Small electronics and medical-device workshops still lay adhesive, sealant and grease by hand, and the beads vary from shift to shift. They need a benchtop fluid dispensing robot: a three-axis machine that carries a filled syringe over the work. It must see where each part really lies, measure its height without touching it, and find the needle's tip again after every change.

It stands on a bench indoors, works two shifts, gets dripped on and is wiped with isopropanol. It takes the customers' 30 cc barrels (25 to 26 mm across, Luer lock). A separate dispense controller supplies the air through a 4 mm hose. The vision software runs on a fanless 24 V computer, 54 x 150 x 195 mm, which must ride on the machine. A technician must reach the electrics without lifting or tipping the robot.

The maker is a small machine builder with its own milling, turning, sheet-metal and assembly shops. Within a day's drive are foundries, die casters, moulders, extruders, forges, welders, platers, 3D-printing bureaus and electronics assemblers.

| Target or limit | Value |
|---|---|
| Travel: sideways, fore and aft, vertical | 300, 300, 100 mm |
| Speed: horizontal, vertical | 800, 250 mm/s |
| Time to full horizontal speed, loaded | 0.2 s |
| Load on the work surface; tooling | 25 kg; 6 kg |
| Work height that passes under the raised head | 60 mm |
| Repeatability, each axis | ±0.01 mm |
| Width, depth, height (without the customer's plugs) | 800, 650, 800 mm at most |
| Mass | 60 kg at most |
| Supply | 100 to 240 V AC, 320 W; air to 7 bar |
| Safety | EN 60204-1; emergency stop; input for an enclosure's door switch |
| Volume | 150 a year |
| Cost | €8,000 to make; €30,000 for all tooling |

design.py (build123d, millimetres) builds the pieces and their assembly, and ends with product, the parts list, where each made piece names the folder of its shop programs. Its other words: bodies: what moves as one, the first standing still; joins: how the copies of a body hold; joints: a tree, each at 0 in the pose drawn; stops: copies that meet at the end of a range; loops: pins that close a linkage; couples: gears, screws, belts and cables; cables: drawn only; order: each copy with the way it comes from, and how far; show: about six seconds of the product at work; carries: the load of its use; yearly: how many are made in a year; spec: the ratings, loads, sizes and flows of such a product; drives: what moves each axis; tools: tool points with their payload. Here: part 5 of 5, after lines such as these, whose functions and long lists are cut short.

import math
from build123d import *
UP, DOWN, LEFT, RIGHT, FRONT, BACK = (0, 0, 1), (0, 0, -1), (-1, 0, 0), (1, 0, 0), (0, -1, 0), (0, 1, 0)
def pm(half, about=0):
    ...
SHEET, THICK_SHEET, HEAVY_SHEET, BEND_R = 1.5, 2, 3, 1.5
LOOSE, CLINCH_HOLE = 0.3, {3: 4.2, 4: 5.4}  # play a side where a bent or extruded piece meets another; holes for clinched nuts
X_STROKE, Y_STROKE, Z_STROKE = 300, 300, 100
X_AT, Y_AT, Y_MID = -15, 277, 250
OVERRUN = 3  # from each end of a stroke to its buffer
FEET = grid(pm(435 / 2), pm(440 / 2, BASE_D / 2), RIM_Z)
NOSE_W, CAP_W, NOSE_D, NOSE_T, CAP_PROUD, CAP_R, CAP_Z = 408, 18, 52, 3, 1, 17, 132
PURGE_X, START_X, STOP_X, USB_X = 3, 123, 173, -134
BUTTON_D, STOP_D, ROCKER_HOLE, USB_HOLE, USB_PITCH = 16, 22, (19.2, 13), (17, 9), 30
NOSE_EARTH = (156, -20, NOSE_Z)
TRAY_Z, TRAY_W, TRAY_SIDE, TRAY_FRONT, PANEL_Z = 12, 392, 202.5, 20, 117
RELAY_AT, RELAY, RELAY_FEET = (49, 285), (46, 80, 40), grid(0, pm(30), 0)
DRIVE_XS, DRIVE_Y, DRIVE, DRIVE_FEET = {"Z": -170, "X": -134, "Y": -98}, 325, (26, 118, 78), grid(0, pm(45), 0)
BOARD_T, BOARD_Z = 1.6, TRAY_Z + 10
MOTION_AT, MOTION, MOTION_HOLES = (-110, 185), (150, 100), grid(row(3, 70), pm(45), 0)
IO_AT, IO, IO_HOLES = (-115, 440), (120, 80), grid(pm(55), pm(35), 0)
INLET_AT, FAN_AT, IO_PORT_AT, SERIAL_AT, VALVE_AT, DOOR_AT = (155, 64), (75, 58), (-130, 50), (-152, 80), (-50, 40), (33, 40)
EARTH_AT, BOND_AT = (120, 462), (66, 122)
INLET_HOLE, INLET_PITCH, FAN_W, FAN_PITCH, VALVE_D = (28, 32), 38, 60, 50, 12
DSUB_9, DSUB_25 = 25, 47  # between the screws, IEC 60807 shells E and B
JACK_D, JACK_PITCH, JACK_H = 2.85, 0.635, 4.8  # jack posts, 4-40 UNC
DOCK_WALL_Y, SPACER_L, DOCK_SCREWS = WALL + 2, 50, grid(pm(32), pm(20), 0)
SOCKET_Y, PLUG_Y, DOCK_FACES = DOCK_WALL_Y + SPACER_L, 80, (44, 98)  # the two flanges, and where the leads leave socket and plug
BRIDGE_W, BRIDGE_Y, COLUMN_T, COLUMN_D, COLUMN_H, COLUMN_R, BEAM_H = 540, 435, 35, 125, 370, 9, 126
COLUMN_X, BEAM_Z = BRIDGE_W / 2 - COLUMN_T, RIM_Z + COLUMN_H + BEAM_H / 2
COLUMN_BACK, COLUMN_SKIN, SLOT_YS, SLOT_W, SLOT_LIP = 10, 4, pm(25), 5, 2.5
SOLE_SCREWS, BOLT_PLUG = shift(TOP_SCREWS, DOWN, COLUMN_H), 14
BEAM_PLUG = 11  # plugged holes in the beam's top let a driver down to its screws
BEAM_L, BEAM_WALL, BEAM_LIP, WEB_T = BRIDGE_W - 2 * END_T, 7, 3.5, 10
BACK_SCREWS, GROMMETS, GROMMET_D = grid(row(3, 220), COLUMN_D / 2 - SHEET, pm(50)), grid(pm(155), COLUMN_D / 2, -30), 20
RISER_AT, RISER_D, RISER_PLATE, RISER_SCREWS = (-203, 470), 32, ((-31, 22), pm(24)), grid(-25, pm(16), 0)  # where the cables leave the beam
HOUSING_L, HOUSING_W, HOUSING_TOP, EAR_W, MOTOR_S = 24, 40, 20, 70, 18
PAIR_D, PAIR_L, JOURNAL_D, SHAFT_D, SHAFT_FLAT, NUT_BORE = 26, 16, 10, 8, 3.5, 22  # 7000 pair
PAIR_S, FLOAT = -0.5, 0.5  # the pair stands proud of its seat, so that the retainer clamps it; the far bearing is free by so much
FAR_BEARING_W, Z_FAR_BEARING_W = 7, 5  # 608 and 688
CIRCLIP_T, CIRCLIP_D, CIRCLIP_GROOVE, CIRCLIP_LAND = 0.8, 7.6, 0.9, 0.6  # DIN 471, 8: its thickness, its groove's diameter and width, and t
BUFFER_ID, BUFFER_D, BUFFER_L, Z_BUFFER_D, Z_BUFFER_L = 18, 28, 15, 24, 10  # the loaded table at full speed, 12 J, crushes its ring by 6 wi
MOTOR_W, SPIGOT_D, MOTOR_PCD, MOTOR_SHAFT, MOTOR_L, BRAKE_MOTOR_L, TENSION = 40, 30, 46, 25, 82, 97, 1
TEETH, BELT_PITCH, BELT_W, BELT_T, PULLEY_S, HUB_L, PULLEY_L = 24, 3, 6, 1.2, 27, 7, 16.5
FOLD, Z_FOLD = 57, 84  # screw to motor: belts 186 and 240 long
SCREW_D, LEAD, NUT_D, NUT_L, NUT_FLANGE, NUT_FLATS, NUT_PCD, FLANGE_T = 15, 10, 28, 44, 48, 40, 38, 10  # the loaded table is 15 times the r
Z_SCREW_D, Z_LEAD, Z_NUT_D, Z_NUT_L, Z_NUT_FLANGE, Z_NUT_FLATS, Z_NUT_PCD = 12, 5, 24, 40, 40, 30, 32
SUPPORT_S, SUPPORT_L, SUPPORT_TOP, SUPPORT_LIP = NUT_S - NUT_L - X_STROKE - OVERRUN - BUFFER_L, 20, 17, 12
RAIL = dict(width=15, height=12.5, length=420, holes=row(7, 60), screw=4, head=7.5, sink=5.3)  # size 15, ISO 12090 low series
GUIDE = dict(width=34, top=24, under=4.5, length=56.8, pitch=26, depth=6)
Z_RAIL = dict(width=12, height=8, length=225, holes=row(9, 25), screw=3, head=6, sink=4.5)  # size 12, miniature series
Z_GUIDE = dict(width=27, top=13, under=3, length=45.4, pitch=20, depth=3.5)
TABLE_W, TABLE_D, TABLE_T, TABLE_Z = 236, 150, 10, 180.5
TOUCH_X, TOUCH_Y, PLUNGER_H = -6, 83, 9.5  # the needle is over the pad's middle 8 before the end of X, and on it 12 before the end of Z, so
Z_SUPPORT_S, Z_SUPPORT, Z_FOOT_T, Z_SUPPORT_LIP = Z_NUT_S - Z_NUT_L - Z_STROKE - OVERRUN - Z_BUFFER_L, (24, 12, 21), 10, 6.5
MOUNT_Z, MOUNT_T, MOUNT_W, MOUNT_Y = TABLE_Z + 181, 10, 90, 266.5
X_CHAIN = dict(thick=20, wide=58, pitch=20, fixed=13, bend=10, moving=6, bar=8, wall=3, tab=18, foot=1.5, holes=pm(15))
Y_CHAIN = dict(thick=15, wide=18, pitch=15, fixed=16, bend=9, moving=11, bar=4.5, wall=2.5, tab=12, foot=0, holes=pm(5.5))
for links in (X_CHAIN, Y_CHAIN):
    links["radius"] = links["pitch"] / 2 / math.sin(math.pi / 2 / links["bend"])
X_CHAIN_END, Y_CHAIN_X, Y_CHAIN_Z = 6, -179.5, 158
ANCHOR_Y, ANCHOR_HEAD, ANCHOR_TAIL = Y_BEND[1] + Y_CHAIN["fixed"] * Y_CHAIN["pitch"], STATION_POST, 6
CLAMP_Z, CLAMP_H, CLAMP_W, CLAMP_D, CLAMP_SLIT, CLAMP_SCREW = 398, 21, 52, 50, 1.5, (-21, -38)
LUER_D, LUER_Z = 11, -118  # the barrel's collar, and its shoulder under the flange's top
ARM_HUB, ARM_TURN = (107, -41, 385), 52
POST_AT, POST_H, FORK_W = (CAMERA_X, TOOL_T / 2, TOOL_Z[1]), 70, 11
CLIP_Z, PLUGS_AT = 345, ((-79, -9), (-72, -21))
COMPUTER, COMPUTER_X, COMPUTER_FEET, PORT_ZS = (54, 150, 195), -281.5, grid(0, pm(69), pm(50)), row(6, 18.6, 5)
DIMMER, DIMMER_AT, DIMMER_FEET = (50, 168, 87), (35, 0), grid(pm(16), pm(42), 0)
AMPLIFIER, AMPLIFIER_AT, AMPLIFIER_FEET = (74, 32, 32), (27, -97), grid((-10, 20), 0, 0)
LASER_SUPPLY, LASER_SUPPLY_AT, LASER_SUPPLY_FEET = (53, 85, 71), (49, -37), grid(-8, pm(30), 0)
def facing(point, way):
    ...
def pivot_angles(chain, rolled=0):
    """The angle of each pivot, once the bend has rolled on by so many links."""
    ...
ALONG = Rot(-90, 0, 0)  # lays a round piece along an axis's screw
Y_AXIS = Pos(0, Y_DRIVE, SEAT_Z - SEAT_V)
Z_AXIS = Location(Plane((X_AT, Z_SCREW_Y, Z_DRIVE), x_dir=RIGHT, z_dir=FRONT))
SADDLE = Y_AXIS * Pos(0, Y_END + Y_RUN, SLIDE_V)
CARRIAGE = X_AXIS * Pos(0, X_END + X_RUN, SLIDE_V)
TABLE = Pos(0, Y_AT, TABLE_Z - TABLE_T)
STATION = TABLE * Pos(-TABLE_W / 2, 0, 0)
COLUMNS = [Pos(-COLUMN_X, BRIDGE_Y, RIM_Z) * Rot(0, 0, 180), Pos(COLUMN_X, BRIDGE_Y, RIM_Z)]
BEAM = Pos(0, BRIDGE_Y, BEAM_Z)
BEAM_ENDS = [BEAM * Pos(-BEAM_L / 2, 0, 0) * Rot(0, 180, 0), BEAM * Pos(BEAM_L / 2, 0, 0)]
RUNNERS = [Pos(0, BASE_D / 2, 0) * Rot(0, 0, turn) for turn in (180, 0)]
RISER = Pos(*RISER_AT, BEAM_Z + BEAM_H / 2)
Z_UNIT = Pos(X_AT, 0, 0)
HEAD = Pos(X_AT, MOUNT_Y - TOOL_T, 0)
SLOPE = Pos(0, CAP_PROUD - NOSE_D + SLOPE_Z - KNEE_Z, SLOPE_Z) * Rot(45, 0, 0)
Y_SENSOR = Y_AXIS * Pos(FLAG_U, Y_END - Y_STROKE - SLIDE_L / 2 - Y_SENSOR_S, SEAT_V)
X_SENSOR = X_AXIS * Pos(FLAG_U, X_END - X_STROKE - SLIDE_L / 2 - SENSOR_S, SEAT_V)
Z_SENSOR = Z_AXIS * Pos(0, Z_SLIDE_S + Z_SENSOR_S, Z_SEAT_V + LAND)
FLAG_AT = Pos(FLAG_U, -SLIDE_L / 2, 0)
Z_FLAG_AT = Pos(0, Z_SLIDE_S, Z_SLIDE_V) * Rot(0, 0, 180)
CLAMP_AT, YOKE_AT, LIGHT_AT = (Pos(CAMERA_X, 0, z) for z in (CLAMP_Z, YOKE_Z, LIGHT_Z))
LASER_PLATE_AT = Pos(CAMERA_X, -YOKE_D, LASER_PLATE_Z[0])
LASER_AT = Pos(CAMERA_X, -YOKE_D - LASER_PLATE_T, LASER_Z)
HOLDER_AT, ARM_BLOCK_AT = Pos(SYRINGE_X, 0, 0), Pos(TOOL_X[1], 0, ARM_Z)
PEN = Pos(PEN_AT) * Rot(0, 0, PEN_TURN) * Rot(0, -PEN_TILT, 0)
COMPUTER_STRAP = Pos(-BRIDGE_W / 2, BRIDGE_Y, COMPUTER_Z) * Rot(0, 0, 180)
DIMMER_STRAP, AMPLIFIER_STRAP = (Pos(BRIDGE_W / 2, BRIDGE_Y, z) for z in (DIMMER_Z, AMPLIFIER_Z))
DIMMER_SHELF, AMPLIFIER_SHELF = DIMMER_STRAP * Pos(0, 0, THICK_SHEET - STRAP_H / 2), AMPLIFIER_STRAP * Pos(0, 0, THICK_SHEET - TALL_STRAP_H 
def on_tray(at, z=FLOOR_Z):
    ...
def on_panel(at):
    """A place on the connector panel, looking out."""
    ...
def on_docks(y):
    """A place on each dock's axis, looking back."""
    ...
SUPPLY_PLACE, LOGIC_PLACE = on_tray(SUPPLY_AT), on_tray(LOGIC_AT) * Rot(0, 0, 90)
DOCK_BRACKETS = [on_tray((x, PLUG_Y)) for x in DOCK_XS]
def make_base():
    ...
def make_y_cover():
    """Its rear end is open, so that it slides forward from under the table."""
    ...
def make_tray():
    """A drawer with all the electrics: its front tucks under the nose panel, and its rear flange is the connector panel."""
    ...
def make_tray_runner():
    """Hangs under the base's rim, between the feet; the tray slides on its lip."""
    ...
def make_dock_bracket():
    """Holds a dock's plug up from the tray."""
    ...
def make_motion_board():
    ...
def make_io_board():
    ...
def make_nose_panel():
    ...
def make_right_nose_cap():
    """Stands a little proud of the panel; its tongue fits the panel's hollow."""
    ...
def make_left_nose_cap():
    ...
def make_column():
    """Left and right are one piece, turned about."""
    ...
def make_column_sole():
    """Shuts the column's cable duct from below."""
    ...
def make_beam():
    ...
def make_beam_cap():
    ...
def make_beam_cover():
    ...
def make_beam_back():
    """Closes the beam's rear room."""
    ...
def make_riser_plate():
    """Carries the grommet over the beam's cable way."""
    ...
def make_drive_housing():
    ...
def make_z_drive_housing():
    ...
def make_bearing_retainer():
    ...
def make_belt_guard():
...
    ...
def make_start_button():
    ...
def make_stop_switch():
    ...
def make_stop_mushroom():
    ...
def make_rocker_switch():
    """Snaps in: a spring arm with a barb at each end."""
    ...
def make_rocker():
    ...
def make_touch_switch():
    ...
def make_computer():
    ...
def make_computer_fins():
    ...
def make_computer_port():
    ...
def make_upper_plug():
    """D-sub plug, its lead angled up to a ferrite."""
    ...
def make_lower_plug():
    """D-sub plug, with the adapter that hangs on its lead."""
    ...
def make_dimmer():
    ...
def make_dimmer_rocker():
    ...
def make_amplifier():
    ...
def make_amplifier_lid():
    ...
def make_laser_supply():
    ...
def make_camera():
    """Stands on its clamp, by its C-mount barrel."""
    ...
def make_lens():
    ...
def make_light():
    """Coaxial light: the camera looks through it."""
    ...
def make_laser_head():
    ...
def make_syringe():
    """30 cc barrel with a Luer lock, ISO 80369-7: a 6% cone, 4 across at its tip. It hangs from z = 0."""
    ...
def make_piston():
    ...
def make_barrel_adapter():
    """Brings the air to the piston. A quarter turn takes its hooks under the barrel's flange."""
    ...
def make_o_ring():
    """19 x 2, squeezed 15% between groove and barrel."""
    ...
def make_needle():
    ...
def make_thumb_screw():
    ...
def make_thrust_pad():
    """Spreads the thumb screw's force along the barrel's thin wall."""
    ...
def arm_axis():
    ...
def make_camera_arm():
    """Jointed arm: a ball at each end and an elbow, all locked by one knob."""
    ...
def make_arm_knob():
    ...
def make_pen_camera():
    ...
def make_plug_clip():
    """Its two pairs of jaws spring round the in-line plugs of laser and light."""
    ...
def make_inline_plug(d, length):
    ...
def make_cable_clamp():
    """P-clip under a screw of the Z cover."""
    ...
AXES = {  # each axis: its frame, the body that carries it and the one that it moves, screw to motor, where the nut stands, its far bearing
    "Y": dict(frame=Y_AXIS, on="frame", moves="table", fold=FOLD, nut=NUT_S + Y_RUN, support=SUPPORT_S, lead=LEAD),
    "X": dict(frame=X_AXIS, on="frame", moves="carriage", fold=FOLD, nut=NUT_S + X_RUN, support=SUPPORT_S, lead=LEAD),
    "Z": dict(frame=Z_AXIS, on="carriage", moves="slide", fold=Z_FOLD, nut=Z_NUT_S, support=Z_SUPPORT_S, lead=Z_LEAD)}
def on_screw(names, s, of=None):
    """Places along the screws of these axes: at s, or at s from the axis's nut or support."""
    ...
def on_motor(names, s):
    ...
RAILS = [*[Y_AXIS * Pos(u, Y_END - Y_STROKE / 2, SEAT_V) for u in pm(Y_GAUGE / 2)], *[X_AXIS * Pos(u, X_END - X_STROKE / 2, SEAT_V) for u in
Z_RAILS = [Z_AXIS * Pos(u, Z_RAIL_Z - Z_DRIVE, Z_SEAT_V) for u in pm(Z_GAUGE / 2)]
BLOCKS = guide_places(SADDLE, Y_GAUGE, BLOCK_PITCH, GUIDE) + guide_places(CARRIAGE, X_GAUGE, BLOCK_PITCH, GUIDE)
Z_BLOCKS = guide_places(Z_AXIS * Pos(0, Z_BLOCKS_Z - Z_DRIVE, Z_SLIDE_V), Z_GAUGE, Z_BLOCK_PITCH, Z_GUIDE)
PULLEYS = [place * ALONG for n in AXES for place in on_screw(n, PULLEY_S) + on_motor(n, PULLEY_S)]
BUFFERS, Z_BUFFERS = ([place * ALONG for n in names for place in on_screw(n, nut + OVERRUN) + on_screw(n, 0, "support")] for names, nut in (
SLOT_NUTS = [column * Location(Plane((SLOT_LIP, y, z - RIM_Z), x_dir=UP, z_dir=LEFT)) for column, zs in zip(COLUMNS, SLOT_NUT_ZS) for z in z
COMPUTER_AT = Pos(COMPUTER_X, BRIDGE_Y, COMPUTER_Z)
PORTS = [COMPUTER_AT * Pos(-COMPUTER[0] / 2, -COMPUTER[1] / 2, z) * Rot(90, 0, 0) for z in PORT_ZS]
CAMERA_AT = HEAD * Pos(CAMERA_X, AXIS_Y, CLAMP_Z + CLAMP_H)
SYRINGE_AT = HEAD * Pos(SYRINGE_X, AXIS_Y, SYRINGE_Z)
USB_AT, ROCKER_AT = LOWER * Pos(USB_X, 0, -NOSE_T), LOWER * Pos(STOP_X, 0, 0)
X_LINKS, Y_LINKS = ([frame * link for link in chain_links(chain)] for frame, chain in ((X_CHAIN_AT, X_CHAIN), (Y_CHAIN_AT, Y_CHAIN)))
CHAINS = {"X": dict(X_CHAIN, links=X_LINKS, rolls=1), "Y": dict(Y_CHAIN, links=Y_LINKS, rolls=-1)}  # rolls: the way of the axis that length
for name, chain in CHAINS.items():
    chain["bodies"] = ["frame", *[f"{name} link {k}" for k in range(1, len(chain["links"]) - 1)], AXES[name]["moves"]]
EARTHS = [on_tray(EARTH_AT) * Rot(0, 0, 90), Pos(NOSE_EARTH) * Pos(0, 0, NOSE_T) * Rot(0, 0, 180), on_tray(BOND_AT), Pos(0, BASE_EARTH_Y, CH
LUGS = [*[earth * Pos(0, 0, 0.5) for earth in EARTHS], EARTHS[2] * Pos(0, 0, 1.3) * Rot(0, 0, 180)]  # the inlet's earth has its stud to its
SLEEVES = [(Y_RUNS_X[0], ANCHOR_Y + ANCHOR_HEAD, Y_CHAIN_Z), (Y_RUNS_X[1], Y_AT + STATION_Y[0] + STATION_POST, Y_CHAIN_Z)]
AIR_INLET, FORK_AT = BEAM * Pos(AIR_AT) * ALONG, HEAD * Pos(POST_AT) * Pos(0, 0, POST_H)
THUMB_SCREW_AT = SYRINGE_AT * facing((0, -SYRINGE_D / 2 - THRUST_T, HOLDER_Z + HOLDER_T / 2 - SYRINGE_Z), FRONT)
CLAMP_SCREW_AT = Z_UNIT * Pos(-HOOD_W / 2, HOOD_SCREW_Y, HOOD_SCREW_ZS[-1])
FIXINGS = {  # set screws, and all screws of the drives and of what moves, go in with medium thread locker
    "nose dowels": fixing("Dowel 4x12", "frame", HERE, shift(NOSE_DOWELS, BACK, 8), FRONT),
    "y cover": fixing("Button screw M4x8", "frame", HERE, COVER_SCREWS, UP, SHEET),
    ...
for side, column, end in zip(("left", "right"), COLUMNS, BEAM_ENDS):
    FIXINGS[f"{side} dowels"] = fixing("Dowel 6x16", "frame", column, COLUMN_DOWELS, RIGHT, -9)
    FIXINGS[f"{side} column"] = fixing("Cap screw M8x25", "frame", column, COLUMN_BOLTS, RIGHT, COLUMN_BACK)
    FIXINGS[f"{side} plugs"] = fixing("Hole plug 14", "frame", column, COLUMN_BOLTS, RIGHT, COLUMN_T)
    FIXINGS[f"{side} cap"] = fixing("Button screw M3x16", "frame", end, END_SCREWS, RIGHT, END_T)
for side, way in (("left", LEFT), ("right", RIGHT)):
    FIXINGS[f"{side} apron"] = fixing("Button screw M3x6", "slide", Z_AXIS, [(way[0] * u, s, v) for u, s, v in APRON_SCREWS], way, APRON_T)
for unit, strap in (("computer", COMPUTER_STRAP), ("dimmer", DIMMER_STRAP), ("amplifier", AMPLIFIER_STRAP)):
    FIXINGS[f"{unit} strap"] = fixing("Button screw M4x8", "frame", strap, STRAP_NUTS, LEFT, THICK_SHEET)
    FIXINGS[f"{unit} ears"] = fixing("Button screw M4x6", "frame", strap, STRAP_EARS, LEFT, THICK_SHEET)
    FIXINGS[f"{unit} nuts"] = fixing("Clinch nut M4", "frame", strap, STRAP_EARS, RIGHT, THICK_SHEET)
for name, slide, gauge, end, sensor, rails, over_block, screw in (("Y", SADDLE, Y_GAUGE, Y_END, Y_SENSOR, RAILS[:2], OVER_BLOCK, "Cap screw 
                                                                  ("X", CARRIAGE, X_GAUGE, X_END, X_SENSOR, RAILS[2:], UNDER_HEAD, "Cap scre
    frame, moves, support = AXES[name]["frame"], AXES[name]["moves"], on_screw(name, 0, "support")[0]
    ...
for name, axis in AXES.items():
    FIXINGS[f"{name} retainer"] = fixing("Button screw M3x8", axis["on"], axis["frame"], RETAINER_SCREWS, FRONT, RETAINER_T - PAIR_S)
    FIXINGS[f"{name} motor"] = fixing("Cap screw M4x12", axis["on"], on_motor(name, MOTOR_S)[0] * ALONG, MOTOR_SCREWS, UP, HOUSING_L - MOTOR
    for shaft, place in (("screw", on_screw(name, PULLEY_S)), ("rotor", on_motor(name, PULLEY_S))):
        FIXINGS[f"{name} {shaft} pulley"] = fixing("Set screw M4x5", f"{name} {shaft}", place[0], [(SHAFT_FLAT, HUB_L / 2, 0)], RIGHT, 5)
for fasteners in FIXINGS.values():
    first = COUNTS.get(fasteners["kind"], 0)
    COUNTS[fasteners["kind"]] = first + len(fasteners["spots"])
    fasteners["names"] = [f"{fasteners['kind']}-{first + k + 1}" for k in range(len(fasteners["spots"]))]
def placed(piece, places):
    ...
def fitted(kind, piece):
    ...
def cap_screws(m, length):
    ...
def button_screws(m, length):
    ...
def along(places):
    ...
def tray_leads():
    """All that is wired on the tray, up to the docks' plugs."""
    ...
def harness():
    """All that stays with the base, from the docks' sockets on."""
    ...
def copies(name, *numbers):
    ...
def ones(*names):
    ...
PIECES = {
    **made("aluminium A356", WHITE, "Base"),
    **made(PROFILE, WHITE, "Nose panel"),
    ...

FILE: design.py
BODIES = {
    "frame": [],
    "table": [*ones("Saddle", "Table", "Station block", "Touch switch", "Touch pad", "Nut bracket", "Ball nut", "Y home flag", "Y chain moving end"), "Cable sleeve-2", *copies("Guide block", 1, 2, 3, 4)],
    "carriage": [*ones("Carriage", "Backplate", "Chain bracket", "Window grommet", "Z cover", "Z lid", "Cable clamp", "Z drive housing", "Z end support", "Z end bearing outer", "Z servo motor", "Z belt", "X chain moving end"),
                 "Nut bracket-2", "Ball nut-2", "Home flag-1", "Bearing retainer-3", "Thrust bearing outer-3", "Home sensor-3",
                 *copies("Guide block", 5, 6, 7, 8), *copies("Z rail", 1, 2), *copies("Z buffer", 1, 2)],
    "slide": [*ones("Z slide", "Apron", "Tool mount", "Z ball nut", "Z nut bracket", "Z home flag", "Tool plate", "Camera clamp", "Camera", "Lens", "Light bracket", "Light", "Laser yoke",
                    "Laser plate", "Laser guard", "Laser head", "Syringe holder", "Thrust pad", "Syringe", "Piston", "Needle", "Barrel adapter", "O-ring", "Arm block", "Camera arm", "Arm knob", "Pen holder", "Pen camera",
                    "Cable post", "Cable fork", "Plug clip", "Laser plug", "Light plug"), *copies("Z guide block", 1, 2, 3, 4)],
}
JOINS = [["Z lid-1", "Z cover-1", "weld"],  # TIG, dressed flush
         ["Earth stud-1", "Tray-1", "press"], ["Earth stud-2", "Nose panel-1", "press"], ["Earth stud-3", "Tray-1", "press"],  # clinched, as are the standoffs and clinch nuts
         ["Needle-1", "Syringe-1", "press"],  # the Luer lock's thread draws the cones together
         ["Barrel adapter-1", "Syringe-1", "press"],  # a bayonet, kept from turning by its O-ring
         ["Upper plug-1", "Computer port-6", "press"], ["Lower plug-1", "Computer port-1", "press"],  # each is locked by its two jack screws
         ["Thrust pad-1", "Thumb screw-1", "press"], ["Camera-1", "Camera clamp-1", "clamp"], ["Laser plug-1", "Plug clip-1", "clamp"], ["Light plug-1", "Plug clip-1", "clamp"],
         ["Power switch-1", "Nose panel-1", "snap"], ["Riser grommet-1", "Riser plate-1", "snap"], ["Window grommet-1", "Chain bracket-1", "snap"], ["Cable bush-1", "Column-1", "snap"],
         ["Cable sleeve-1", "Chain anchor-1", "press"], ["Cable sleeve-2", "Station block-1", "press"]]
for fasteners, hosts, how in (("nose dowels", ["Base-1"], "press"), ("left dowels", ["Base-1"], "press"), ("right dowels", ["Base-1"], "press"), ("beam dowels", copies("Column", 1, 2), "press"),
                              ("table dowels", ["Saddle-1"], "press"), ("post dowels", ["Carriage-1"], "press"), ("standoffs", ["Tray-1"], "press"), ("x chain nuts", ["Chain bracket-1"], "press"),
                              ("Y dowels", ["Base-1"], "press"), ("X dowels", ["Beam-1"], "press"), ("Z support dowels", ["Backplate-1"], "press"), ("Z housing dowels", ["Backplate-1"], "press"),
                              ("Y bracket dowels", ["Nut bracket-1"], "press"), ("X bracket dowels", ["Nut bracket-2"], "press"), ("Z bracket dowels", ["Z slide-1"], "press"),
                              ("mount dowels", ["Z slide-1"], "press"), ("tool dowels", ["Tool mount-1"], "press"),
                              ("computer nuts", ["Computer plate-1"], "press"), ("dimmer nuts", ["Dimmer shelf-1"], "press"), ("amplifier nuts", ["Amplifier shelf-1"], "press"),
                              ("left plugs", ["Column-1"], "snap"), ("right plugs", ["Column-2"], "snap"), ("beam plugs", ["Beam-1"], "snap"), ("grommets", ["Beam back-1"], "snap")):
    JOINS += [[name, hosts[k % len(hosts)], how] for k, name in enumerate(FIXINGS[fasteners]["names"])]

RANGES = {"Y": pm(Y_STROKE / 2 + OVERRUN, Y_MID - Y_AT), "X": pm(X_STROKE / 2 + OVERRUN, -X_AT), "Z": pm(Z_STROKE / 2 + OVERRUN, -Z_STROKE / 2)}  # from buffer to buffer
JOINTS, STOPS, COUPLES, PARTS = [], [], [], {}
for k, (name, axis) in enumerate(AXES.items(), 1):
    own = (lambda piece: f"Z {piece.lower()}-1") if name == "Z" else (lambda piece: f"{piece}-{k}")
    part = PARTS[name] = {piece: own(piece) for piece in ("Ball screw", "Ball nut", "Nut bracket", "Drive housing", "End support", "End bearing outer", "End bearing inner", "Servo motor", "Motor shaft", "Belt")}
    part.update({piece: f"{piece}-{k}" for piece in ("Bearing retainer", "Thrust bearing outer", "Thrust bearing inner", "Lock nut", "Circlip", "Home sensor")})
    part.update({"screw pulley": f"Pulley-{2 * k - 1}", "rotor pulley": f"Pulley-{2 * k}"})
    part["near buffer"], part["far buffer"] = copies("Z buffer", 1, 2) if name == "Z" else copies("Buffer", 2 * k - 1, 2 * k)
    way = axis["way"] = [round(v) for v in Plane(axis["frame"]).y_dir]
    BODIES[f"{name} screw"] = [part[p] for p in ("Ball screw", "Thrust bearing inner", "End bearing inner", "Circlip", "Lock nut", "screw pulley")]
    BODIES[f"{name} rotor"] = [part["Motor shaft"], part["rotor pulley"]]
    JOINS += [[part["End bearing inner"], part["Ball screw"], "press"], [part["Circlip"], part["Ball screw"], "snap"],
              [part["near buffer"], part["Bearing retainer"], "glue"], [part["far buffer"], part["End support"], "glue"]]
    JOINTS += [{"name": name, "type": "slide", "on": axis["on"], "moves": axis["moves"], "at": list(on_screw(name, 0, "nut")[0].position), "axis": way, "range": list(RANGES[name])},
               {"name": f"{name} screw", "type": "hinge", "on": axis["on"], "moves": f"{name} screw", "at": list(axis["frame"].position), "axis": way},
               {"name": f"{name} rotor", "type": "hinge", "on": axis["on"], "moves": f"{name} rotor", "at": list(on_motor(name, MOTOR_S)[0].position), "axis": way}]
    STOPS += [{"joint": name, "at": at, "between": [part["Ball nut"], part[buffer]]} for at, buffer in zip(RANGES[name], ("far buffer", "near buffer"))]
    COUPLES += [{"follows": f"{name} screw", "drive": name, "ratio": -360 / axis["lead"], "between": [part["Ball screw"], part["Ball nut"]], "unit": True},
                {"follows": f"{name} rotor", "drive": f"{name} screw", "between": [part["rotor pulley"], part["screw pulley"]], "belt": part["Belt"]}]
LOOPS, PIVOT_RANGE = [], (-1, 30)
for name, chain in CHAINS.items():
    bodies, middle = chain["bodies"], chain["fixed"] + chain["bend"] // 2
    BODIES.update({body: [f"{name} chain link-{k}"] for k, body in enumerate(bodies[1:-1], 1)})
    for k in (*range(1, middle + 1), *range(len(bodies) - 1, middle, -1)):
        on, moves, turn = (k - 1, k, -1) if k <= middle else (k, k - 1, 1)
        pivot = {"at": [round(v, 4) for v in chain["links"][k].position], "axis": [round(turn * v) for v in Plane(chain["links"][k]).y_dir]}
        if k == middle:
            LOOPS.append({"between": [bodies[on], bodies[moves]], **pivot})
        else:
            JOINTS.append({"name": f"{name} pivot {k}", "type": "hinge", "on": bodies[on], "moves": bodies[moves], **pivot, "range": [a - pivot_angles(chain)[k - 1] for a in PIVOT_RANGE], "limp": True})
    chain["steered"] = [k for k in range(2, len(bodies) - 1) if k != middle]
for fasteners in FIXINGS.values():
    if fasteners["body"] != "frame":
        BODIES[fasteners["body"]] += fasteners["names"]


def put(names, way=UP, travel=150):
    return {"put": [names] if isinstance(names, str) else names, "from": list(way), "travel": travel}


def drive(*sets, travel=60):
    return [put(FIXINGS[name]["names"], FIXINGS[name]["way"], travel) for name in sets]


def aside(name, steps, way, travel):
    """Built aside, then put on as one."""
    return [{"group": name, "steps": steps}, put("@" + name, way, travel)]


def screw_unit(name):
    """Screw, nut, housing, bearings, motor and belt of one axis."""
    part, out = PARTS[name], AXES[name]["way"]
    back = [-v for v in out]
    housing = [put(part["Drive housing"]), put([part["Thrust bearing outer"], part["Thrust bearing inner"]], back, 40), put(part["Bearing retainer"], back, 30), *drive(f"{name} retainer"), put(part["near buffer"], back, 30)]
    belt = [put([part["screw pulley"], part["rotor pulley"]]), {"put": [part["Belt"]], "in_place": "wound"}]  # the endless belt is laid round both pulleys, which go on with it
    steps = [put([part["Ball screw"], part["Ball nut"]]), put(part["Nut bracket"], back, 420), *drive(f"{name} flange"), *aside(f"{name} housing", housing, out, 70), put(part["Lock nut"], out, 40),
             put([part["Servo motor"], part["Motor shaft"]], back, 60), *drive(f"{name} motor"), *aside(f"{name} belt", belt, out, 30), *drive(f"{name} screw pulley", f"{name} rotor pulley")]
    if name != "Z":
        steps += [*aside(f"{name} support", [put(part["End support"]), put(part["far buffer"], out, 20)], back, 40), put([part["End bearing outer"], part["End bearing inner"]], back, 30),
                  put(part["Circlip"], back, 20), *drive(f"{name} bracket dowels")]
    return steps

def rails(name, rail, block, first, way):
    """Each rail comes with its two blocks, which are pushed along it to free the screws under them."""
    blocks, screws = copies(block, *range(2 * first - 1, 2 * first + 3)), FIXINGS[f"{name} rails"]
    places, guide, by = (Z_BLOCKS, Z_GUIDE, -Z_STROKE - OVERRUN) if name == "Z" else (BLOCKS, GUIDE, -X_STROKE / 2.5)
    covered = [screw for screw, spot in zip(screws["names"], screws["spots"]) if any((spot.position - place.position).length < guide["length"] / 2 + 4 for place in places)]
    return [put([f"{rail}-{first}", *blocks[:2]], way), put([f"{rail}-{first + 1}", *blocks[2:]], way), put([screw for screw in screws["names"] if screw not in covered], way, 60),
            {**put(covered, way, 60), "aside": {copy: [by * v for v in AXES[name]["way"]] for copy in blocks}}]


def long_axis(name, first, slide, dowels, flag, way):
    """The slide gets its dowels on the press, before it is set on the guide blocks."""
    part, out = PARTS[name], AXES[name]["way"]
    return [*rails(name, "Rail", "Guide block", first, way), *drive(f"{name} dowels"), *aside(f"{name} drive", screw_unit(name), way, 200), *drive(f"{name} housing", f"{name} support", travel=100),
            put(part["Home sensor"], way), *drive(f"{name} sensor"),
            *aside(f"{name} slide", [put(slide), *drive(dowels), put(flag, [-v for v in out], 30), *drive(f"{name} flag")], way, 100), *drive(f"{name} blocks", f"{name} bracket")]


def energy_chain(name, way):
    """The ends are screwed down; each link's plates are spread over the pins of the one before, and snap shut"""
    return [put(ones(f"{name} chain fixed end", f"{name} chain moving end"), way, 80), *drive(f"{name.lower()} chain fixed", f"{name.lower()} chain moving", travel=20),
            *[{"put": BODIES[body], "in_place": "opened"} for body in CHAINS[name]["bodies"][1:-1]]]


def side_unit(name, strap, steps, inward):
    plate, *units = steps
    return [put(strap, inward, 60), *drive(f"{name} strap"), *aside(name, [plate, *drive(f"{name} nuts", travel=80), *units], [-v for v in inward], 60), *drive(f"{name} ears", travel=25)]


SLOPE_OUT, SLOPE_IN = tuple(Plane(SLOPE).z_dir), tuple(-Plane(SLOPE).z_dir)
ORDER = [
    put("Base-1"), put(copies("Foot", 1, 2, 3, 4), DOWN, 30), *drive("nose dowels", "left dowels", "right dowels"),
    *long_axis("Y", 1, "Saddle-1", "table dowels", "Y home flag-1", UP), put("Belt guard-1"), *drive("belt guard"), put("Table-1"), *drive("table"), put("Y cover-1", FRONT, 520), *drive("y cover"),
    put("Earth washer-4", DOWN), put("Earth lug-4", DOWN), *drive("base earth", "dock spacers"), put(copies("Dock socket", 1, 2), BACK, 60), *drive("dock sockets"),
    *aside("station", [put("Station block-1"), put("Cable sleeve-2", BACK, 70), put("Touch switch-1", DOWN, 40), *drive("touch switch"), put("Touch pad-1", UP, 20)], LEFT, 60), *drive("station"),
    put("Column-1", LEFT, 40), put("Column-2", RIGHT, 40), *drive("left column", "right column", "left plugs", "right plugs"), put(copies("Column sole", 1, 2), DOWN, 30), *drive("soles"),
    put(copies("Slot nut", 1, 2, 5, 6), UP, 300), put(copies("Slot nut", 3, 4, 7, 8), UP, 200),
    *aside("anchor", [put("Chain anchor-1"), put("Cable sleeve-1", BACK, 100)], RIGHT, 40), *drive("anchor", travel=30), put("Cable bush-1", RIGHT, 30),
    *energy_chain("Y", FRONT),
    *drive("beam dowels"), put("Beam-1"), *drive("beam", travel=150), *drive("beam plugs"), put("Riser plate-1"), *drive("riser plate"), put("Riser grommet-1"),
    *long_axis("X", 3, "Carriage-1", "post dowels", "Home flag-1", FRONT), put("Beam cap-1", LEFT, 60), put("Beam cap-2", RIGHT, 60), *drive("left cap", "right cap"),
    put("Beam cover-1", FRONT, 60), *drive("beam cover"),
    *aside("back", [put("Beam back-1"), put("Air inlet-1", BACK, 30), put("Socket nut-3", FRONT, 30), *drive("grommets")], BACK, 40), *drive("beam back"),
    *aside("backplate", [put("Backplate-1"), *drive("Z support dowels", "Z housing dowels")], FRONT, 60), *drive("backplate"),
    *aside("carrier", [put("Chain bracket-1"), *drive("x chain nuts", travel=20), put("Window grommet-1", BACK, 80)], BACK, 200), *drive("chain bracket"), *rails("Z", "Z rail", "Z guide block", 1, FRONT),
    *aside("Z support", [put("Z end support-1"), put("Z buffer-2", UP, 30)], FRONT, 80), *drive("Z support"),
    put("Home sensor-3", FRONT, 40), *drive("Z sensor"),
    *aside("Z slide", [put("Z slide-1"), put("Z home flag-1", UP, 30), *drive("Z flag", "mount dowels"), put("Tool mount-1", DOWN, 30), *drive("mount", "tool dowels")], FRONT, 100),
    *drive("Z blocks"), *aside("Z drive", screw_unit("Z"), UP, 250), *drive("Z housing", "Z bracket dowels", "Z bracket"),
    put(ones("Z end bearing outer", "Z end bearing inner"), DOWN, 40), put("Circlip-3", DOWN, 20), put("Apron-1", FRONT, 90), *drive("left apron", "right apron"),
    *aside("hood", [put("Z cover-1"), put("Z lid-1", UP, 160)], UP, 330), put("Cable clamp-1", LEFT, 30), *drive("cable clamp", "hood left", "hood right"),
    *energy_chain("X", BACK),
    *aside("nose", [put("Nose panel-1"), put("Earth stud-2", DOWN, 30), *[put(f"Earth {piece}-2", UP, 12) for piece in ("washer", "lug", "nut")],
                    put(ones("Purge switch", "Purge button"), SLOPE_OUT, 50), put(ones("Start switch", "Start button"), SLOPE_OUT, 50), put(copies("Button ring nut", 1, 2), SLOPE_IN, 50),
                    put("Stop collar-1", SLOPE_OUT, 20), put(ones("Stop switch", "Stop mushroom"), SLOPE_OUT, 60), put("Stop ring nut-1", SLOPE_IN, 55),
                    put(ones("Power switch", "Power rocker"), FRONT, 40), put("USB socket-1", BACK, 70), *drive("usb"),
                    put("Left nose cap-1", LEFT, 30), put("Right nose cap-1", RIGHT, 30), *drive("nose caps")], FRONT, 60), *drive("nose"),
    put(copies("Tray runner", 1, 2), DOWN, 30), *drive("runners"),
    *aside("tray", [put("Tray-1"), put([*FIXINGS["standoffs"]["names"], *copies("Earth stud", 1, 3)], DOWN, 30),
                    put(copies("Earth washer", 1, 3)), put(copies("Earth lug", 1, 3)), put("Earth lug-5"), put(copies("Earth nut", 1, 3)),
                    put([*ones("Power supply", "Logic supply", "Safety relay", "Motion board", "IO board"), *copies("Servo drive", 1, 2, 3)]), *drive("supply", "units", "boards"),
                    *[step for k in (1, 2) for step in aside(f"dock {k}", [put(f"Dock bracket-{k}"), put(f"Dock plug-{k}", FRONT, 40), put(FIXINGS["dock plugs"]["names"][2 * k - 2:2 * k], BACK, 30)], UP, 100)],
                    *drive("dock brackets"), put(ones("Mains inlet", "Dispenser socket", "Door socket"), BACK, 70), put([*ones("IO socket", "Serial socket"), *copies("Socket nut", 1, 2)], FRONT, 25), put("Fan-1"),
                    *drive("inlet", "ports", "fan", "socket nuts", "fan nuts", travel=30)], BACK, 520),
    *drive("panel"), put("Door plug-1", BACK, 30),
    *aside("head", [put("Tool plate-1"), *aside("light", [put("Light bracket-1"), put("Light-1", DOWN, 30), *drive("light")], FRONT, 60), *drive("light bracket"),
                    put(ones("Camera clamp", "Laser yoke"), FRONT, 80), *drive("clamp", "yoke"), put(ones("Camera", "Lens"), UP, 100), *drive("camera"),
                    put("Laser plate-1", FRONT, 30), *drive("laser plate"), put("Laser head-1", FRONT, 30), *drive("laser"), put("Laser guard-1", DOWN, 20), *drive("guard"),
                    put("Cable post-1", UP, 120), put("Cable fork-1", UP, 20), *drive("fork"), put("Plug clip-1", LEFT, 30), *drive("clip"), put(ones("Laser plug", "Light plug"), UP, 150), put("Arm block-1", RIGHT, 30), *drive("arm block")], FRONT, 80),
    *drive("tool plate", travel=100), *aside("holder", [put("Syringe holder-1"), *drive("syringe"), {"put": ["Thrust pad-1"], "path": [[0, 10, 0], [0, 0, 30]]}], FRONT, 100), *drive("holder", travel=100),
    put(ones("Syringe", "Piston"), UP, 320), *drive("collar"), put("Needle-1", DOWN, 30),
    {"group": "adapter", "steps": [put("Barrel adapter-1"), put("O-ring-1", DOWN, 20)]}, {**put("@adapter", UP, 280), "turn": {"at": list(SYRINGE_AT.position), "axis": list(UP), "angle": -90}},
    *aside("pen", [put(ones("Camera arm", "Arm knob")), put("Pen holder-1", tuple(-Plane(PEN).z_dir), 30), put("Pen camera-1", tuple(Plane(PEN).x_dir), 90), *drive("pen")], FRONT, 60),
    *side_unit("computer", "Strap-1", [put("Computer plate-1"), put([*ones("Computer", "Computer fins", "Computer button"), *copies("Computer port", *range(1, 7))], LEFT, 30), *drive("computer")], RIGHT),
    put(ones("Upper plug", "Lower plug"), FRONT, 40),
    *side_unit("dimmer", "Strap-2", [put("Dimmer shelf-1"), put(ones("Dimmer", "Dimmer rocker")), *drive("dimmer")], LEFT),
    *side_unit("amplifier", "Tall strap-1", [put("Amplifier shelf-1"), put(ones("Amplifier", "Amplifier lid")), put("Laser supply-1"), *drive("amplifier")], LEFT),
]


def thrust(newton_metres, lead):
    """What a motor's torque gives at the slide, through the 1:1 belt and the ball screw."""
    return round(newton_metres * 2 * math.pi / (lead / 1000) * 0.88)


def travel(start, end, seconds):
    """Moves X and Y between two places, counted in the links by which their chains have rolled: one link for two pitches of travel."""
    steps, count = [], max(abs(b - a) for a, b in zip(start, end))
    for step in range(1, count + 1):
        move = {}
        for (name, chain), a, b in zip(CHAINS.items(), start, end):
            place = a + max(-step, min(step, b - a))
            drawn, rolled = pivot_angles(chain), pivot_angles(chain, place * chain["rolls"])
            move.update({name: 2 * chain["pitch"] * place, **{f"{name} pivot {k}": rolled[k - 1] - drawn[k - 1] for k in chain["steered"]}})
        steps.append({"move": move, "seconds": round(seconds / count, 3), "steady": True})
    return steps


if __name__ == "__main__":
    far_bearings = along(on_screw("YX", -SUPPORT_LIP - FLOAT - FAR_BEARING_W, "support"))
    z_far_bearing = along(on_screw("Z", -Z_SUPPORT_LIP - FLOAT - Z_FAR_BEARING_W, "support"))[0]
    belt_s = PULLEY_S + (HUB_L + PULLEY_L - BELT_W) / 2
    assembly = Compound(children=[
        make_base(),  # Base-1
        *placed(make_foot(), [Pos(p) for p in FEET]),  # Foot
        make_y_cover(),  # Y cover-1
        make_nose_panel(),  # Nose panel-1
        Pos(-NOSE_W / 2, 0, 0) * make_left_nose_cap(),  # Left nose cap-1
        Pos(NOSE_W / 2, 0, 0) * make_right_nose_cap(),  # Right nose cap-1
        SLOPE * Pos(PURGE_X, 0, 0) * make_purge_switch(),  # Purge switch-1
        SLOPE * Pos(PURGE_X, 0, 0) * make_purge_button(),  # Purge button-1
        SLOPE * Pos(START_X, 0, 0) * make_start_switch(),  # Start switch-1
        SLOPE * Pos(START_X, 0, 0) * make_start_button(),  # Start button-1
        *placed(ring(BUTTON_D, 20, 4), [SLOPE * Pos(x, 0, -NOSE_T - 4) for x in (PURGE_X, START_X)]),  # Button ring nut
        SLOPE * Pos(STOP_X, 0, 0) * make_stop_switch(),  # Stop switch-1
        SLOPE * Pos(STOP_X, 0, 0) * make_stop_mushroom(),  # Stop mushroom-1
        SLOPE * Pos(STOP_X, 0, 0) * ring(STOP_D + 0.3, 45, 1),  # Stop collar-1
        SLOPE * Pos(STOP_X, 0, -NOSE_T - 5) * ring(STOP_D, 28, 5),  # Stop ring nut-1
        ROCKER_AT * make_rocker_switch(),  # Power switch-1
        ROCKER_AT * make_rocker(),  # Power rocker-1
        USB_AT * make_usb_socket(),  # USB socket-1
        *placed(make_tray_runner(), RUNNERS),  # Tray runner
        make_tray(),  # Tray-1
        *placed(make_dock_bracket(), DOCK_BRACKETS),  # Dock bracket
        *placed(make_dock_plug(), on_docks(PLUG_Y)),  # Dock plug
        *placed(make_dock_socket(), on_docks(SOCKET_Y)),  # Dock socket
        SUPPLY_PLACE * make_power_supply(),  # Power supply-1
        LOGIC_PLACE * make_logic_supply(),  # Logic supply-1
        on_tray(RELAY_AT) * make_safety_relay(),  # Safety relay-1
        *placed(make_servo_drive(), [on_tray((DRIVE_XS[n], DRIVE_Y)) for n in AXES]),  # Servo drive
        on_tray(MOTION_AT, BOARD_Z) * make_motion_board(),  # Motion board-1
        on_tray(IO_AT, BOARD_Z) * make_io_board(),  # IO board-1
        on_panel(INLET_AT) * Rot(0, 0, 180) * make_inlet(),  # Mains inlet-1
        on_panel(FAN_AT) * Pos(0, 0, -SHEET) * make_fan(),  # Fan-1
        on_panel(IO_PORT_AT) * Pos(0, 0, -SHEET) * make_dsub(DSUB_25),  # IO socket-1
        on_panel(SERIAL_AT) * Pos(0, 0, -SHEET) * make_dsub(DSUB_9),  # Serial socket-1
        on_panel(VALVE_AT) * make_round_socket(),  # Dispenser socket-1
        on_panel(DOOR_AT) * make_round_socket(),  # Door socket-1
        on_panel(DOOR_AT) * make_door_plug(),  # Door plug-1
        AIR_INLET * make_air_inlet(),  # Air inlet-1
        *placed(hex_nut(VALVE_D, 15, 3), [place * Pos(0, 0, -SHEET - 3) for place in (on_panel(VALVE_AT), on_panel(DOOR_AT), AIR_INLET)]),  # Socket nut
        *placed(ring(0, 4, 12), [on_tray(EARTH_AT, TRAY_Z), Pos(NOSE_EARTH), on_tray(BOND_AT, TRAY_Z)]),  # Earth stud
        *placed(make_toothed_washer(), EARTHS),  # Earth washer
        *placed(make_earth_lug(), LUGS),  # Earth lug
        *placed(hex_nut(4, 7, 3.2), [LUGS[k] * Pos(0, 0, 0.8) for k in (0, 1, 4)]),  # Earth nut
        *placed(make_column(), COLUMNS),  # Column
        *placed(make_column_sole(), COLUMNS),  # Column sole
        *placed(make_slot_nut(), SLOT_NUTS),  # Slot nut
        BEAM * make_beam(),  # Beam-1
        *placed(make_beam_cap(), BEAM_ENDS),  # Beam cap
        BEAM * make_beam_cover(),  # Beam cover-1
        BEAM * make_beam_back(),  # Beam back-1
        RISER * make_riser_plate(),  # Riser plate-1
        RISER * Pos(0, 0, SHEET) * make_grommet(RISER_D),  # Riser grommet-1
        *placed(make_rail(RAIL), RAILS),  # Rail
        *placed(make_guide_block(RAIL, GUIDE), BLOCKS),  # Guide block
        *placed(make_rail(Z_RAIL), Z_RAILS),  # Z rail
        *placed(make_guide_block(Z_RAIL, Z_GUIDE), Z_BLOCKS),  # Z guide block
        *placed(make_drive_housing(), on_screw("YX", 0)),  # Drive housing
        Z_AXIS * make_z_drive_housing(),  # Z drive housing-1
        Y_AXIS * make_belt_guard(),  # Belt guard-1
        *placed(make_end_support(), on_screw("YX", 0, "support")),  # End support
        on_screw("Z", 0, "support")[0] * make_z_end_support(),  # Z end support-1
        *placed(make_bearing_retainer(), on_screw(AXES, PAIR_S)),  # Bearing retainer
        *placed(ring(15.7, PAIR_D, PAIR_L), along(on_screw(AXES, PAIR_S))),  # Thrust bearing outer
        *placed(ring(JOURNAL_D, 15.1, PAIR_L), along(on_screw(AXES, PAIR_S))),  # Thrust bearing inner
        *placed(make_bearing_ring(22, 12.5, FAR_BEARING_W), far_bearings),  # End bearing outer
        *placed(make_bearing_ring(SHAFT_D, 12.5, FAR_BEARING_W), far_bearings),  # End bearing inner
        z_far_bearing * make_bearing_ring(16, 10.6, Z_FAR_BEARING_W),  # Z end bearing outer-1
        z_far_bearing * make_bearing_ring(SHAFT_D, 10.6, Z_FAR_BEARING_W),  # Z end bearing inner-1
        *placed(make_circlip(), [place * Pos(0, 0, -CIRCLIP_GROOVE) for place in (*far_bearings, z_far_bearing)]),  # Circlip
        *placed(make_ball_screw(SCREW_D, SUPPORT_S - SUPPORT_LIP - FLOAT, 11, FAR_BEARING_W), along(on_screw("YX", 0))),  # Ball screw
        *placed(make_ball_nut(SCREW_D, NUT_D, NUT_L, NUT_FLANGE, NUT_FLATS, NUT_PCD, 5), along(on_screw("YX", 0, "nut"))),  # Ball nut
        Z_AXIS * ALONG * make_ball_screw(Z_SCREW_D, Z_SUPPORT_S - Z_SUPPORT_LIP - FLOAT, 10, Z_FAR_BEARING_W),  # Z ball screw-1
        along(on_screw("Z", 0, "nut"))[0] * make_ball_nut(Z_SCREW_D, Z_NUT_D, Z_NUT_L, Z_NUT_FLANGE, Z_NUT_FLATS, Z_NUT_PCD, 4),  # Z ball nut-1
        *placed(make_nut_bracket(), on_screw("YX", -FLANGE_T, "nut")),  # Nut bracket
        on_screw("Z", -FLANGE_T, "nut")[0] * make_z_nut_bracket(),  # Z nut bracket-1
        *placed(make_lock_nut(), along(on_screw(AXES, PAIR_S + PAIR_L))),  # Lock nut
        *placed(ring(BUFFER_ID, BUFFER_D, BUFFER_L), BUFFERS),  # Buffer
        *placed(ring(BUFFER_ID, Z_BUFFER_D, Z_BUFFER_L), Z_BUFFERS),  # Z buffer
        *placed(make_motor(MOTOR_L), along(on_motor("YX", MOTOR_S))),  # Servo motor
        *placed(make_motor_shaft(), along(on_motor("YX", MOTOR_S))),  # Motor shaft
        along(on_motor("Z", MOTOR_S))[0] * make_motor(BRAKE_MOTOR_L),  # Z servo motor-1
        along(on_motor("Z", MOTOR_S))[0] * make_motor_shaft(),  # Z motor shaft-1
        *placed(make_pulley(), PULLEYS),  # Pulley
        *placed(make_belt(FOLD), along(on_screw("YX", belt_s))),  # Belt
        along(on_screw("Z", belt_s))[0] * make_belt(Z_FOLD),  # Z belt-1
        *placed(make_home_sensor(), [Y_SENSOR, X_SENSOR, Z_SENSOR]),  # Home sensor
        SADDLE * FLAG_AT * make_y_home_flag(),  # Y home flag-1
        CARRIAGE * FLAG_AT * make_home_flag(),  # Home flag-1
        Z_AXIS * Z_FLAG_AT * make_z_home_flag(),  # Z home flag-1
        SADDLE * make_saddle(),  # Saddle-1
        TABLE * make_table(),  # Table-1
        STATION * make_station_block(),  # Station block-1
        STATION * make_touch_switch(),  # Touch switch-1
        STATION * Pos(TOUCH_X, TOUCH_Y, PLUNGER_H) * make_touch_pad(),  # Touch pad-1
        Pos(-COLUMN_X, 0, Y_CHAIN_Z) * make_chain_anchor(),  # Chain anchor-1
        facing((ANCHOR_TAIL - COLUMN_X, BRIDGE_Y, Y_CHAIN_Z), RIGHT) * make_cable_bush(),  # Cable bush-1
        *placed(make_cable_sleeve(), [facing(p, BACK) for p in SLEEVES]),  # Cable sleeve
        Y_LINKS[0] * make_chain_link(Y_CHAIN, "fixed"),  # Y chain fixed end-1
        *placed(make_chain_link(Y_CHAIN), Y_LINKS[1:-1]),  # Y chain link
        Y_LINKS[-1] * make_chain_link(Y_CHAIN, "moving"),  # Y chain moving end-1
        X_LINKS[0] * make_chain_link(X_CHAIN, "fixed"),  # X chain fixed end-1
        *placed(make_chain_link(X_CHAIN), X_LINKS[1:-1]),  # X chain link
        X_LINKS[-1] * make_chain_link(X_CHAIN, "moving"),  # X chain moving end-1
        CARRIAGE * make_carriage(),  # Carriage-1
        Z_UNIT * make_backplate(),  # Backplate-1
        Z_UNIT * make_chain_bracket(),  # Chain bracket-1
        Z_UNIT * make_window_grommet(),  # Window grommet-1
        Z_UNIT * make_z_cover(),  # Z cover-1
        Z_UNIT * make_z_lid(),  # Z lid-1
        CLAMP_SCREW_AT * make_cable_clamp(),  # Cable clamp-1
        Z_AXIS * make_z_slide(),  # Z slide-1
        Z_AXIS * make_apron(),  # Apron-1
        Z_AXIS * make_tool_mount(),  # Tool mount-1
        HEAD * make_tool_plate(),  # Tool plate-1
        HEAD * CLAMP_AT * make_camera_clamp(),  # Camera clamp-1
        CAMERA_AT * make_camera(),  # Camera-1
        CAMERA_AT * Pos(0, 0, -CLAMP_H - 6) * make_lens(),  # Lens-1
        HEAD * LIGHT_AT * make_light_bracket(),  # Light bracket-1
        HEAD * LIGHT_AT * make_light(),  # Light-1
        HEAD * YOKE_AT * make_laser_yoke(),  # Laser yoke-1
        HEAD * LASER_PLATE_AT * make_laser_plate(),  # Laser plate-1
        HEAD * LASER_PLATE_AT * make_laser_guard(),  # Laser guard-1
        HEAD * LASER_AT * make_laser_head(),  # Laser head-1
        HEAD * HOLDER_AT * make_syringe_holder(),  # Syringe holder-1
        THUMB_SCREW_AT * make_thrust_pad(),  # Thrust pad-1
        SYRINGE_AT * make_syringe(),  # Syringe-1
        SYRINGE_AT * Pos(0, 0, -98) * make_piston(),  # Piston-1
        SYRINGE_AT * make_needle(),  # Needle-1
        SYRINGE_AT * make_barrel_adapter(),  # Barrel adapter-1
        SYRINGE_AT * Pos(0, 0, -5) * make_o_ring(),  # O-ring-1
        HEAD * ARM_BLOCK_AT * make_arm_block(),  # Arm block-1
        HEAD * make_camera_arm(),  # Camera arm-1
        HEAD * facing(ARM_HUB, arm_axis()) * make_arm_knob(),  # Arm knob-1
        HEAD * PEN * make_pen_holder(),  # Pen holder-1
        HEAD * PEN * Rot(0, 90, 0) * make_pen_camera(),  # Pen camera-1
        HEAD * Pos(POST_AT) * make_hex_spacer(4, 7, POST_H, 8, 10),  # Cable post-1
        FORK_AT * make_cable_fork(),  # Cable fork-1
        HEAD * make_plug_clip(),  # Plug clip-1
        HEAD * Pos(*PLUGS_AT[0], CLIP_Z) * make_inline_plug(11, 63),  # Laser plug-1
        HEAD * Pos(*PLUGS_AT[1], CLIP_Z) * make_inline_plug(8, 46),  # Light plug-1
        *placed(make_strap(), [COMPUTER_STRAP, DIMMER_STRAP]),  # Strap
        AMPLIFIER_STRAP * make_tall_strap(),  # Tall strap-1
        COMPUTER_STRAP * make_computer_plate(),  # Computer plate-1
        COMPUTER_AT * make_computer(),  # Computer-1
        COMPUTER_AT * make_computer_fins(),  # Computer fins-1

        COMPUTER_AT * facing((-29, 0.6 - COMPUTER[1] / 2, 73), FRONT) * ring(0, 9, 2),  # Computer button-1
        *placed(make_computer_port(), PORTS),  # Computer port
        PORTS[-1] * make_upper_plug(),  # Upper plug-1
        PORTS[0] * make_lower_plug(),  # Lower plug-1
        DIMMER_STRAP * make_dimmer_shelf(),  # Dimmer shelf-1
        DIMMER_SHELF * Pos(DIMMER_AT) * make_dimmer(),  # Dimmer-1
        DIMMER_SHELF * Pos(DIMMER_AT) * make_dimmer_rocker(),  # Dimmer rocker-1
        AMPLIFIER_STRAP * make_amplifier_shelf(),  # Amplifier shelf-1
        AMPLIFIER_SHELF * Pos(AMPLIFIER_AT) * make_amplifier(),  # Amplifier-1
        AMPLIFIER_SHELF * Pos(AMPLIFIER_AT) * make_amplifier_lid(),  # Amplifier lid-1
        AMPLIFIER_SHELF * Pos(LASER_SUPPLY_AT) * make_laser_supply(),  # Laser supply-1
        *cap_screws(2.5, 8),  # Cap screw M2.5x8
        *cap_screws(2.5, 12),  # Cap screw M2.5x12
        *cap_screws(3, 6),  # Cap screw M3x6
        *cap_screws(3, 8),  # Cap screw M3x8
        *cap_screws(3, 10),  # Cap screw M3x10
        *cap_screws(3, 20),  # Cap screw M3x20
        *cap_screws(4, 8),  # Cap screw M4x8
        *cap_screws(4, 10),  # Cap screw M4x10
        *cap_screws(4, 12),  # Cap screw M4x12
        *cap_screws(4, 16),  # Cap screw M4x16
        *cap_screws(4, 20),  # Cap screw M4x20
        *cap_screws(4, 25),  # Cap screw M4x25
        *cap_screws(4, 30),  # Cap screw M4x30
        *cap_screws(5, 12),  # Cap screw M5x12
        *cap_screws(5, 16),  # Cap screw M5x16
        *cap_screws(5, 20),  # Cap screw M5x20
        *cap_screws(5, 35),  # Cap screw M5x35
        *cap_screws(5, 55),  # Cap screw M5x55
        *cap_screws(6, 20),  # Cap screw M6x20
        *cap_screws(8, 25),  # Cap screw M8x25
        *button_screws(3, 6),  # Button screw M3x6
        *button_screws(3, 8),  # Button screw M3x8
        *button_screws(3, 16),  # Button screw M3x16
        *button_screws(3, 30),  # Button screw M3x30
        *button_screws(4, 6),  # Button screw M4x6
        *button_screws(4, 8),  # Button screw M4x8
        *button_screws(4, 10),  # Button screw M4x10
        *button_screws(4, 12),  # Button screw M4x12
        *button_screws(4, 20),  # Button screw M4x20
        *fitted("Set screw M4x5", make_set_screw(4, 5)),  # Set screw M4x5
        *fitted("Soft set screw", make_set_screw(4, 6)),  # Soft set screw
        *fitted("Dock spacer", make_hex_spacer(4, 7, SPACER_L, 6, 10)),  # Dock spacer
        *fitted("Jack post", make_hex_spacer(JACK_D, 4.75, JACK_H, 6, 3.5)),  # Jack post
        *fitted("Tapping screw", make_tapping_screw()),  # Tapping screw
        *fitted("Thumb screw", make_thumb_screw()),  # Thumb screw
        *fitted("Dowel 4x12", make_dowel(4, 12)),  # Dowel 4x12
        *fitted("Dowel 4x16", make_dowel(4, 16)),  # Dowel 4x16
        *fitted("Dowel 6x16", make_dowel(6, 16)),  # Dowel 6x16
        *fitted("Nut M3", hex_nut(3, 5.5, 2.4)),  # Nut M3
        *fitted("Nut M4", hex_nut(4, 7, 3.2)),  # Nut M4
        *fitted("Clinch nut M3", make_clinch_nut(3)),  # Clinch nut M3
        *fitted("Clinch nut M4", make_clinch_nut(4)),  # Clinch nut M4
        *fitted("Standoff", ring(3, CLINCH_HOLE[3], BOARD_Z - TRAY_Z)),  # Standoff
        *fitted("Hole plug 11", make_hole_plug(BEAM_PLUG, BEAM_WALL)),  # Hole plug 11
        *fitted("Hole plug 14", make_hole_plug(BOLT_PLUG, COLUMN_SKIN)),  # Hole plug 14
        *fitted("Grommet", make_grommet(GROMMET_D)),  # Grommet
    ])


product = {
    "name": "Benchtop fluid dispensing robot",
    "yearly": 150,
    "pieces": PIECES,
    "bodies": BODIES,
    "joins": JOINS,
    "joints": JOINTS,
    "stops": STOPS,
    "couples": COUPLES,
    "loops": LOOPS,
    "drives": [{"joint": name, "by": [PARTS[name]["Servo motor"], PARTS[name]["Motor shaft"]], "rated": thrust(rated, AXES[name]["lead"]), "peak": thrust(peak, AXES[name]["lead"]), "speed": speed, "brake": name == "Z"}
               for name, rated, peak, speed in (("Y", 0.32, 0.95, 800), ("X", 0.32, 0.95, 800), ("Z", 0.16, 0.48, 250))],
    "tools": [{"on": "Tool mount-1", "at": [X_AT, MOUNT_Y, MOUNT_Z], "payload_kg": 6}, {"on": "Table-1", "at": [0, Y_AT, TABLE_Z], "payload_kg": 25}],
    "carries": [{"on": ["Table-1"], "newtons": 245}, {"on": ["Tool mount-1"], "newtons": 59}],
    # Mains, 100 to 240 V, 320 W: fused and filtered inlet > right dock > two-pole rocker > right dock > power supply and logic supply.
    # Earth: inlet > a stud of its own on the tray. The tray's second stud > both supplies, and > the right dock's leading contact > base and nose panel. The coat is masked under each toothed washer.
    # 48 V, 7 A, and 24.5 A for 5 s: power supply > three drives alone, each 5 A rated and 15 A peak. The motors' peak currents add up to 21.9 A; all three axes, loaded, at 5 m/s2 to full speed, take 10 A for 0.16 s.
    # 24 V, 4.2 A: logic supply > motion board (1.1 A with brake, fan, sensors, dispenser's trigger, relay, USB and I/O board), computer (1 A), dimmer (0.4 A), laser supply (0.4 A).
    # 5 V and 3.3 V: made on the motion board; the USB socket has a 1 A converter and a fuse of its own. The I/O board takes 24 V through its link cable, and makes its own 3.3 V.
    # Motors (Y and X 2.9 A, 8.7 A peak; Z 1.5 A, 4.5 A peak; peak torque up to 3000 rpm) and their encoders: each by two cables from its own drive; X by the right column, Z by the left one and the X chain.
    # Z brake, dispenser socket and the eight field outputs: switched by the motion board, all fed through the safety relay's instant contacts. Fan: a further output.
    # Home sensors, touch switch, start and purge: inputs of the motion board. Each home sensor trips 3 before the end of its stroke.
    # Stop button and door socket: in series in both channels of the safety relay. At once it drops the Z brake, the fluid and the field outputs, and the motion board brakes the axes
    # (the loaded table stops within 65); 0.2 s later it opens both torque-off channels of each drive, which then shorts its motor's windings, as it does when the mains fails.
    # The start button's second contact resets the relay; that press starts nothing.
    # Cameras: to the computer. Light: from the dimmer, by the splitter on the head; the camera's strobe line returns in the same lead. Laser head: to its terminal unit and amplifier. All four pass the X chain.
    # Computer: reads the laser's height, and sends the corrected path to the motion board, each over RS-232.
    # Air, to 7 bar: the dispense controller is a cabinet of its own with regulator and valve, triggered from the dispenser socket. Its air goes
    # inlet on the beam > hose in the X chain > barrel adapter > piston, which presses the fluid through the barrel's outlet (bore 2) and the needle (bore 0.6).
    "cables": tray_leads() + harness(),
    "order": ORDER,
    "show": [*travel((0, 0), (-2, -3), 0.6),
             {"move": {"Z": -95}, "seconds": 0.6},
             *travel((-2, -3), (2, -3), 0.9), *travel((2, -3), (2, 0), 0.6), *travel((2, 0), (-2, 0), 0.9), *travel((-2, 0), (-2, -3), 0.6),
             {"move": {"Z": 0}, "seconds": 0.5},
             *travel((-2, -3), (3, -5), 0.8),
             *travel((3, -5), (0, 0), 0.7)],
    "spec": {"size": [681, 575, 687.5], "grams": 49000, "volts": 230, "watts": 320, "loads": [{"in": "Syringe-1", "bar": 7}],
             "flows": [{"of": "adhesive", "bar": 7, "in": list((SYRINGE_AT * Pos(0, 0, LUER_Z + 7)).position), "out": list((SYRINGE_AT * Pos(0, 0, LUER_Z - 10)).position), "bore": 1.8}]},
}
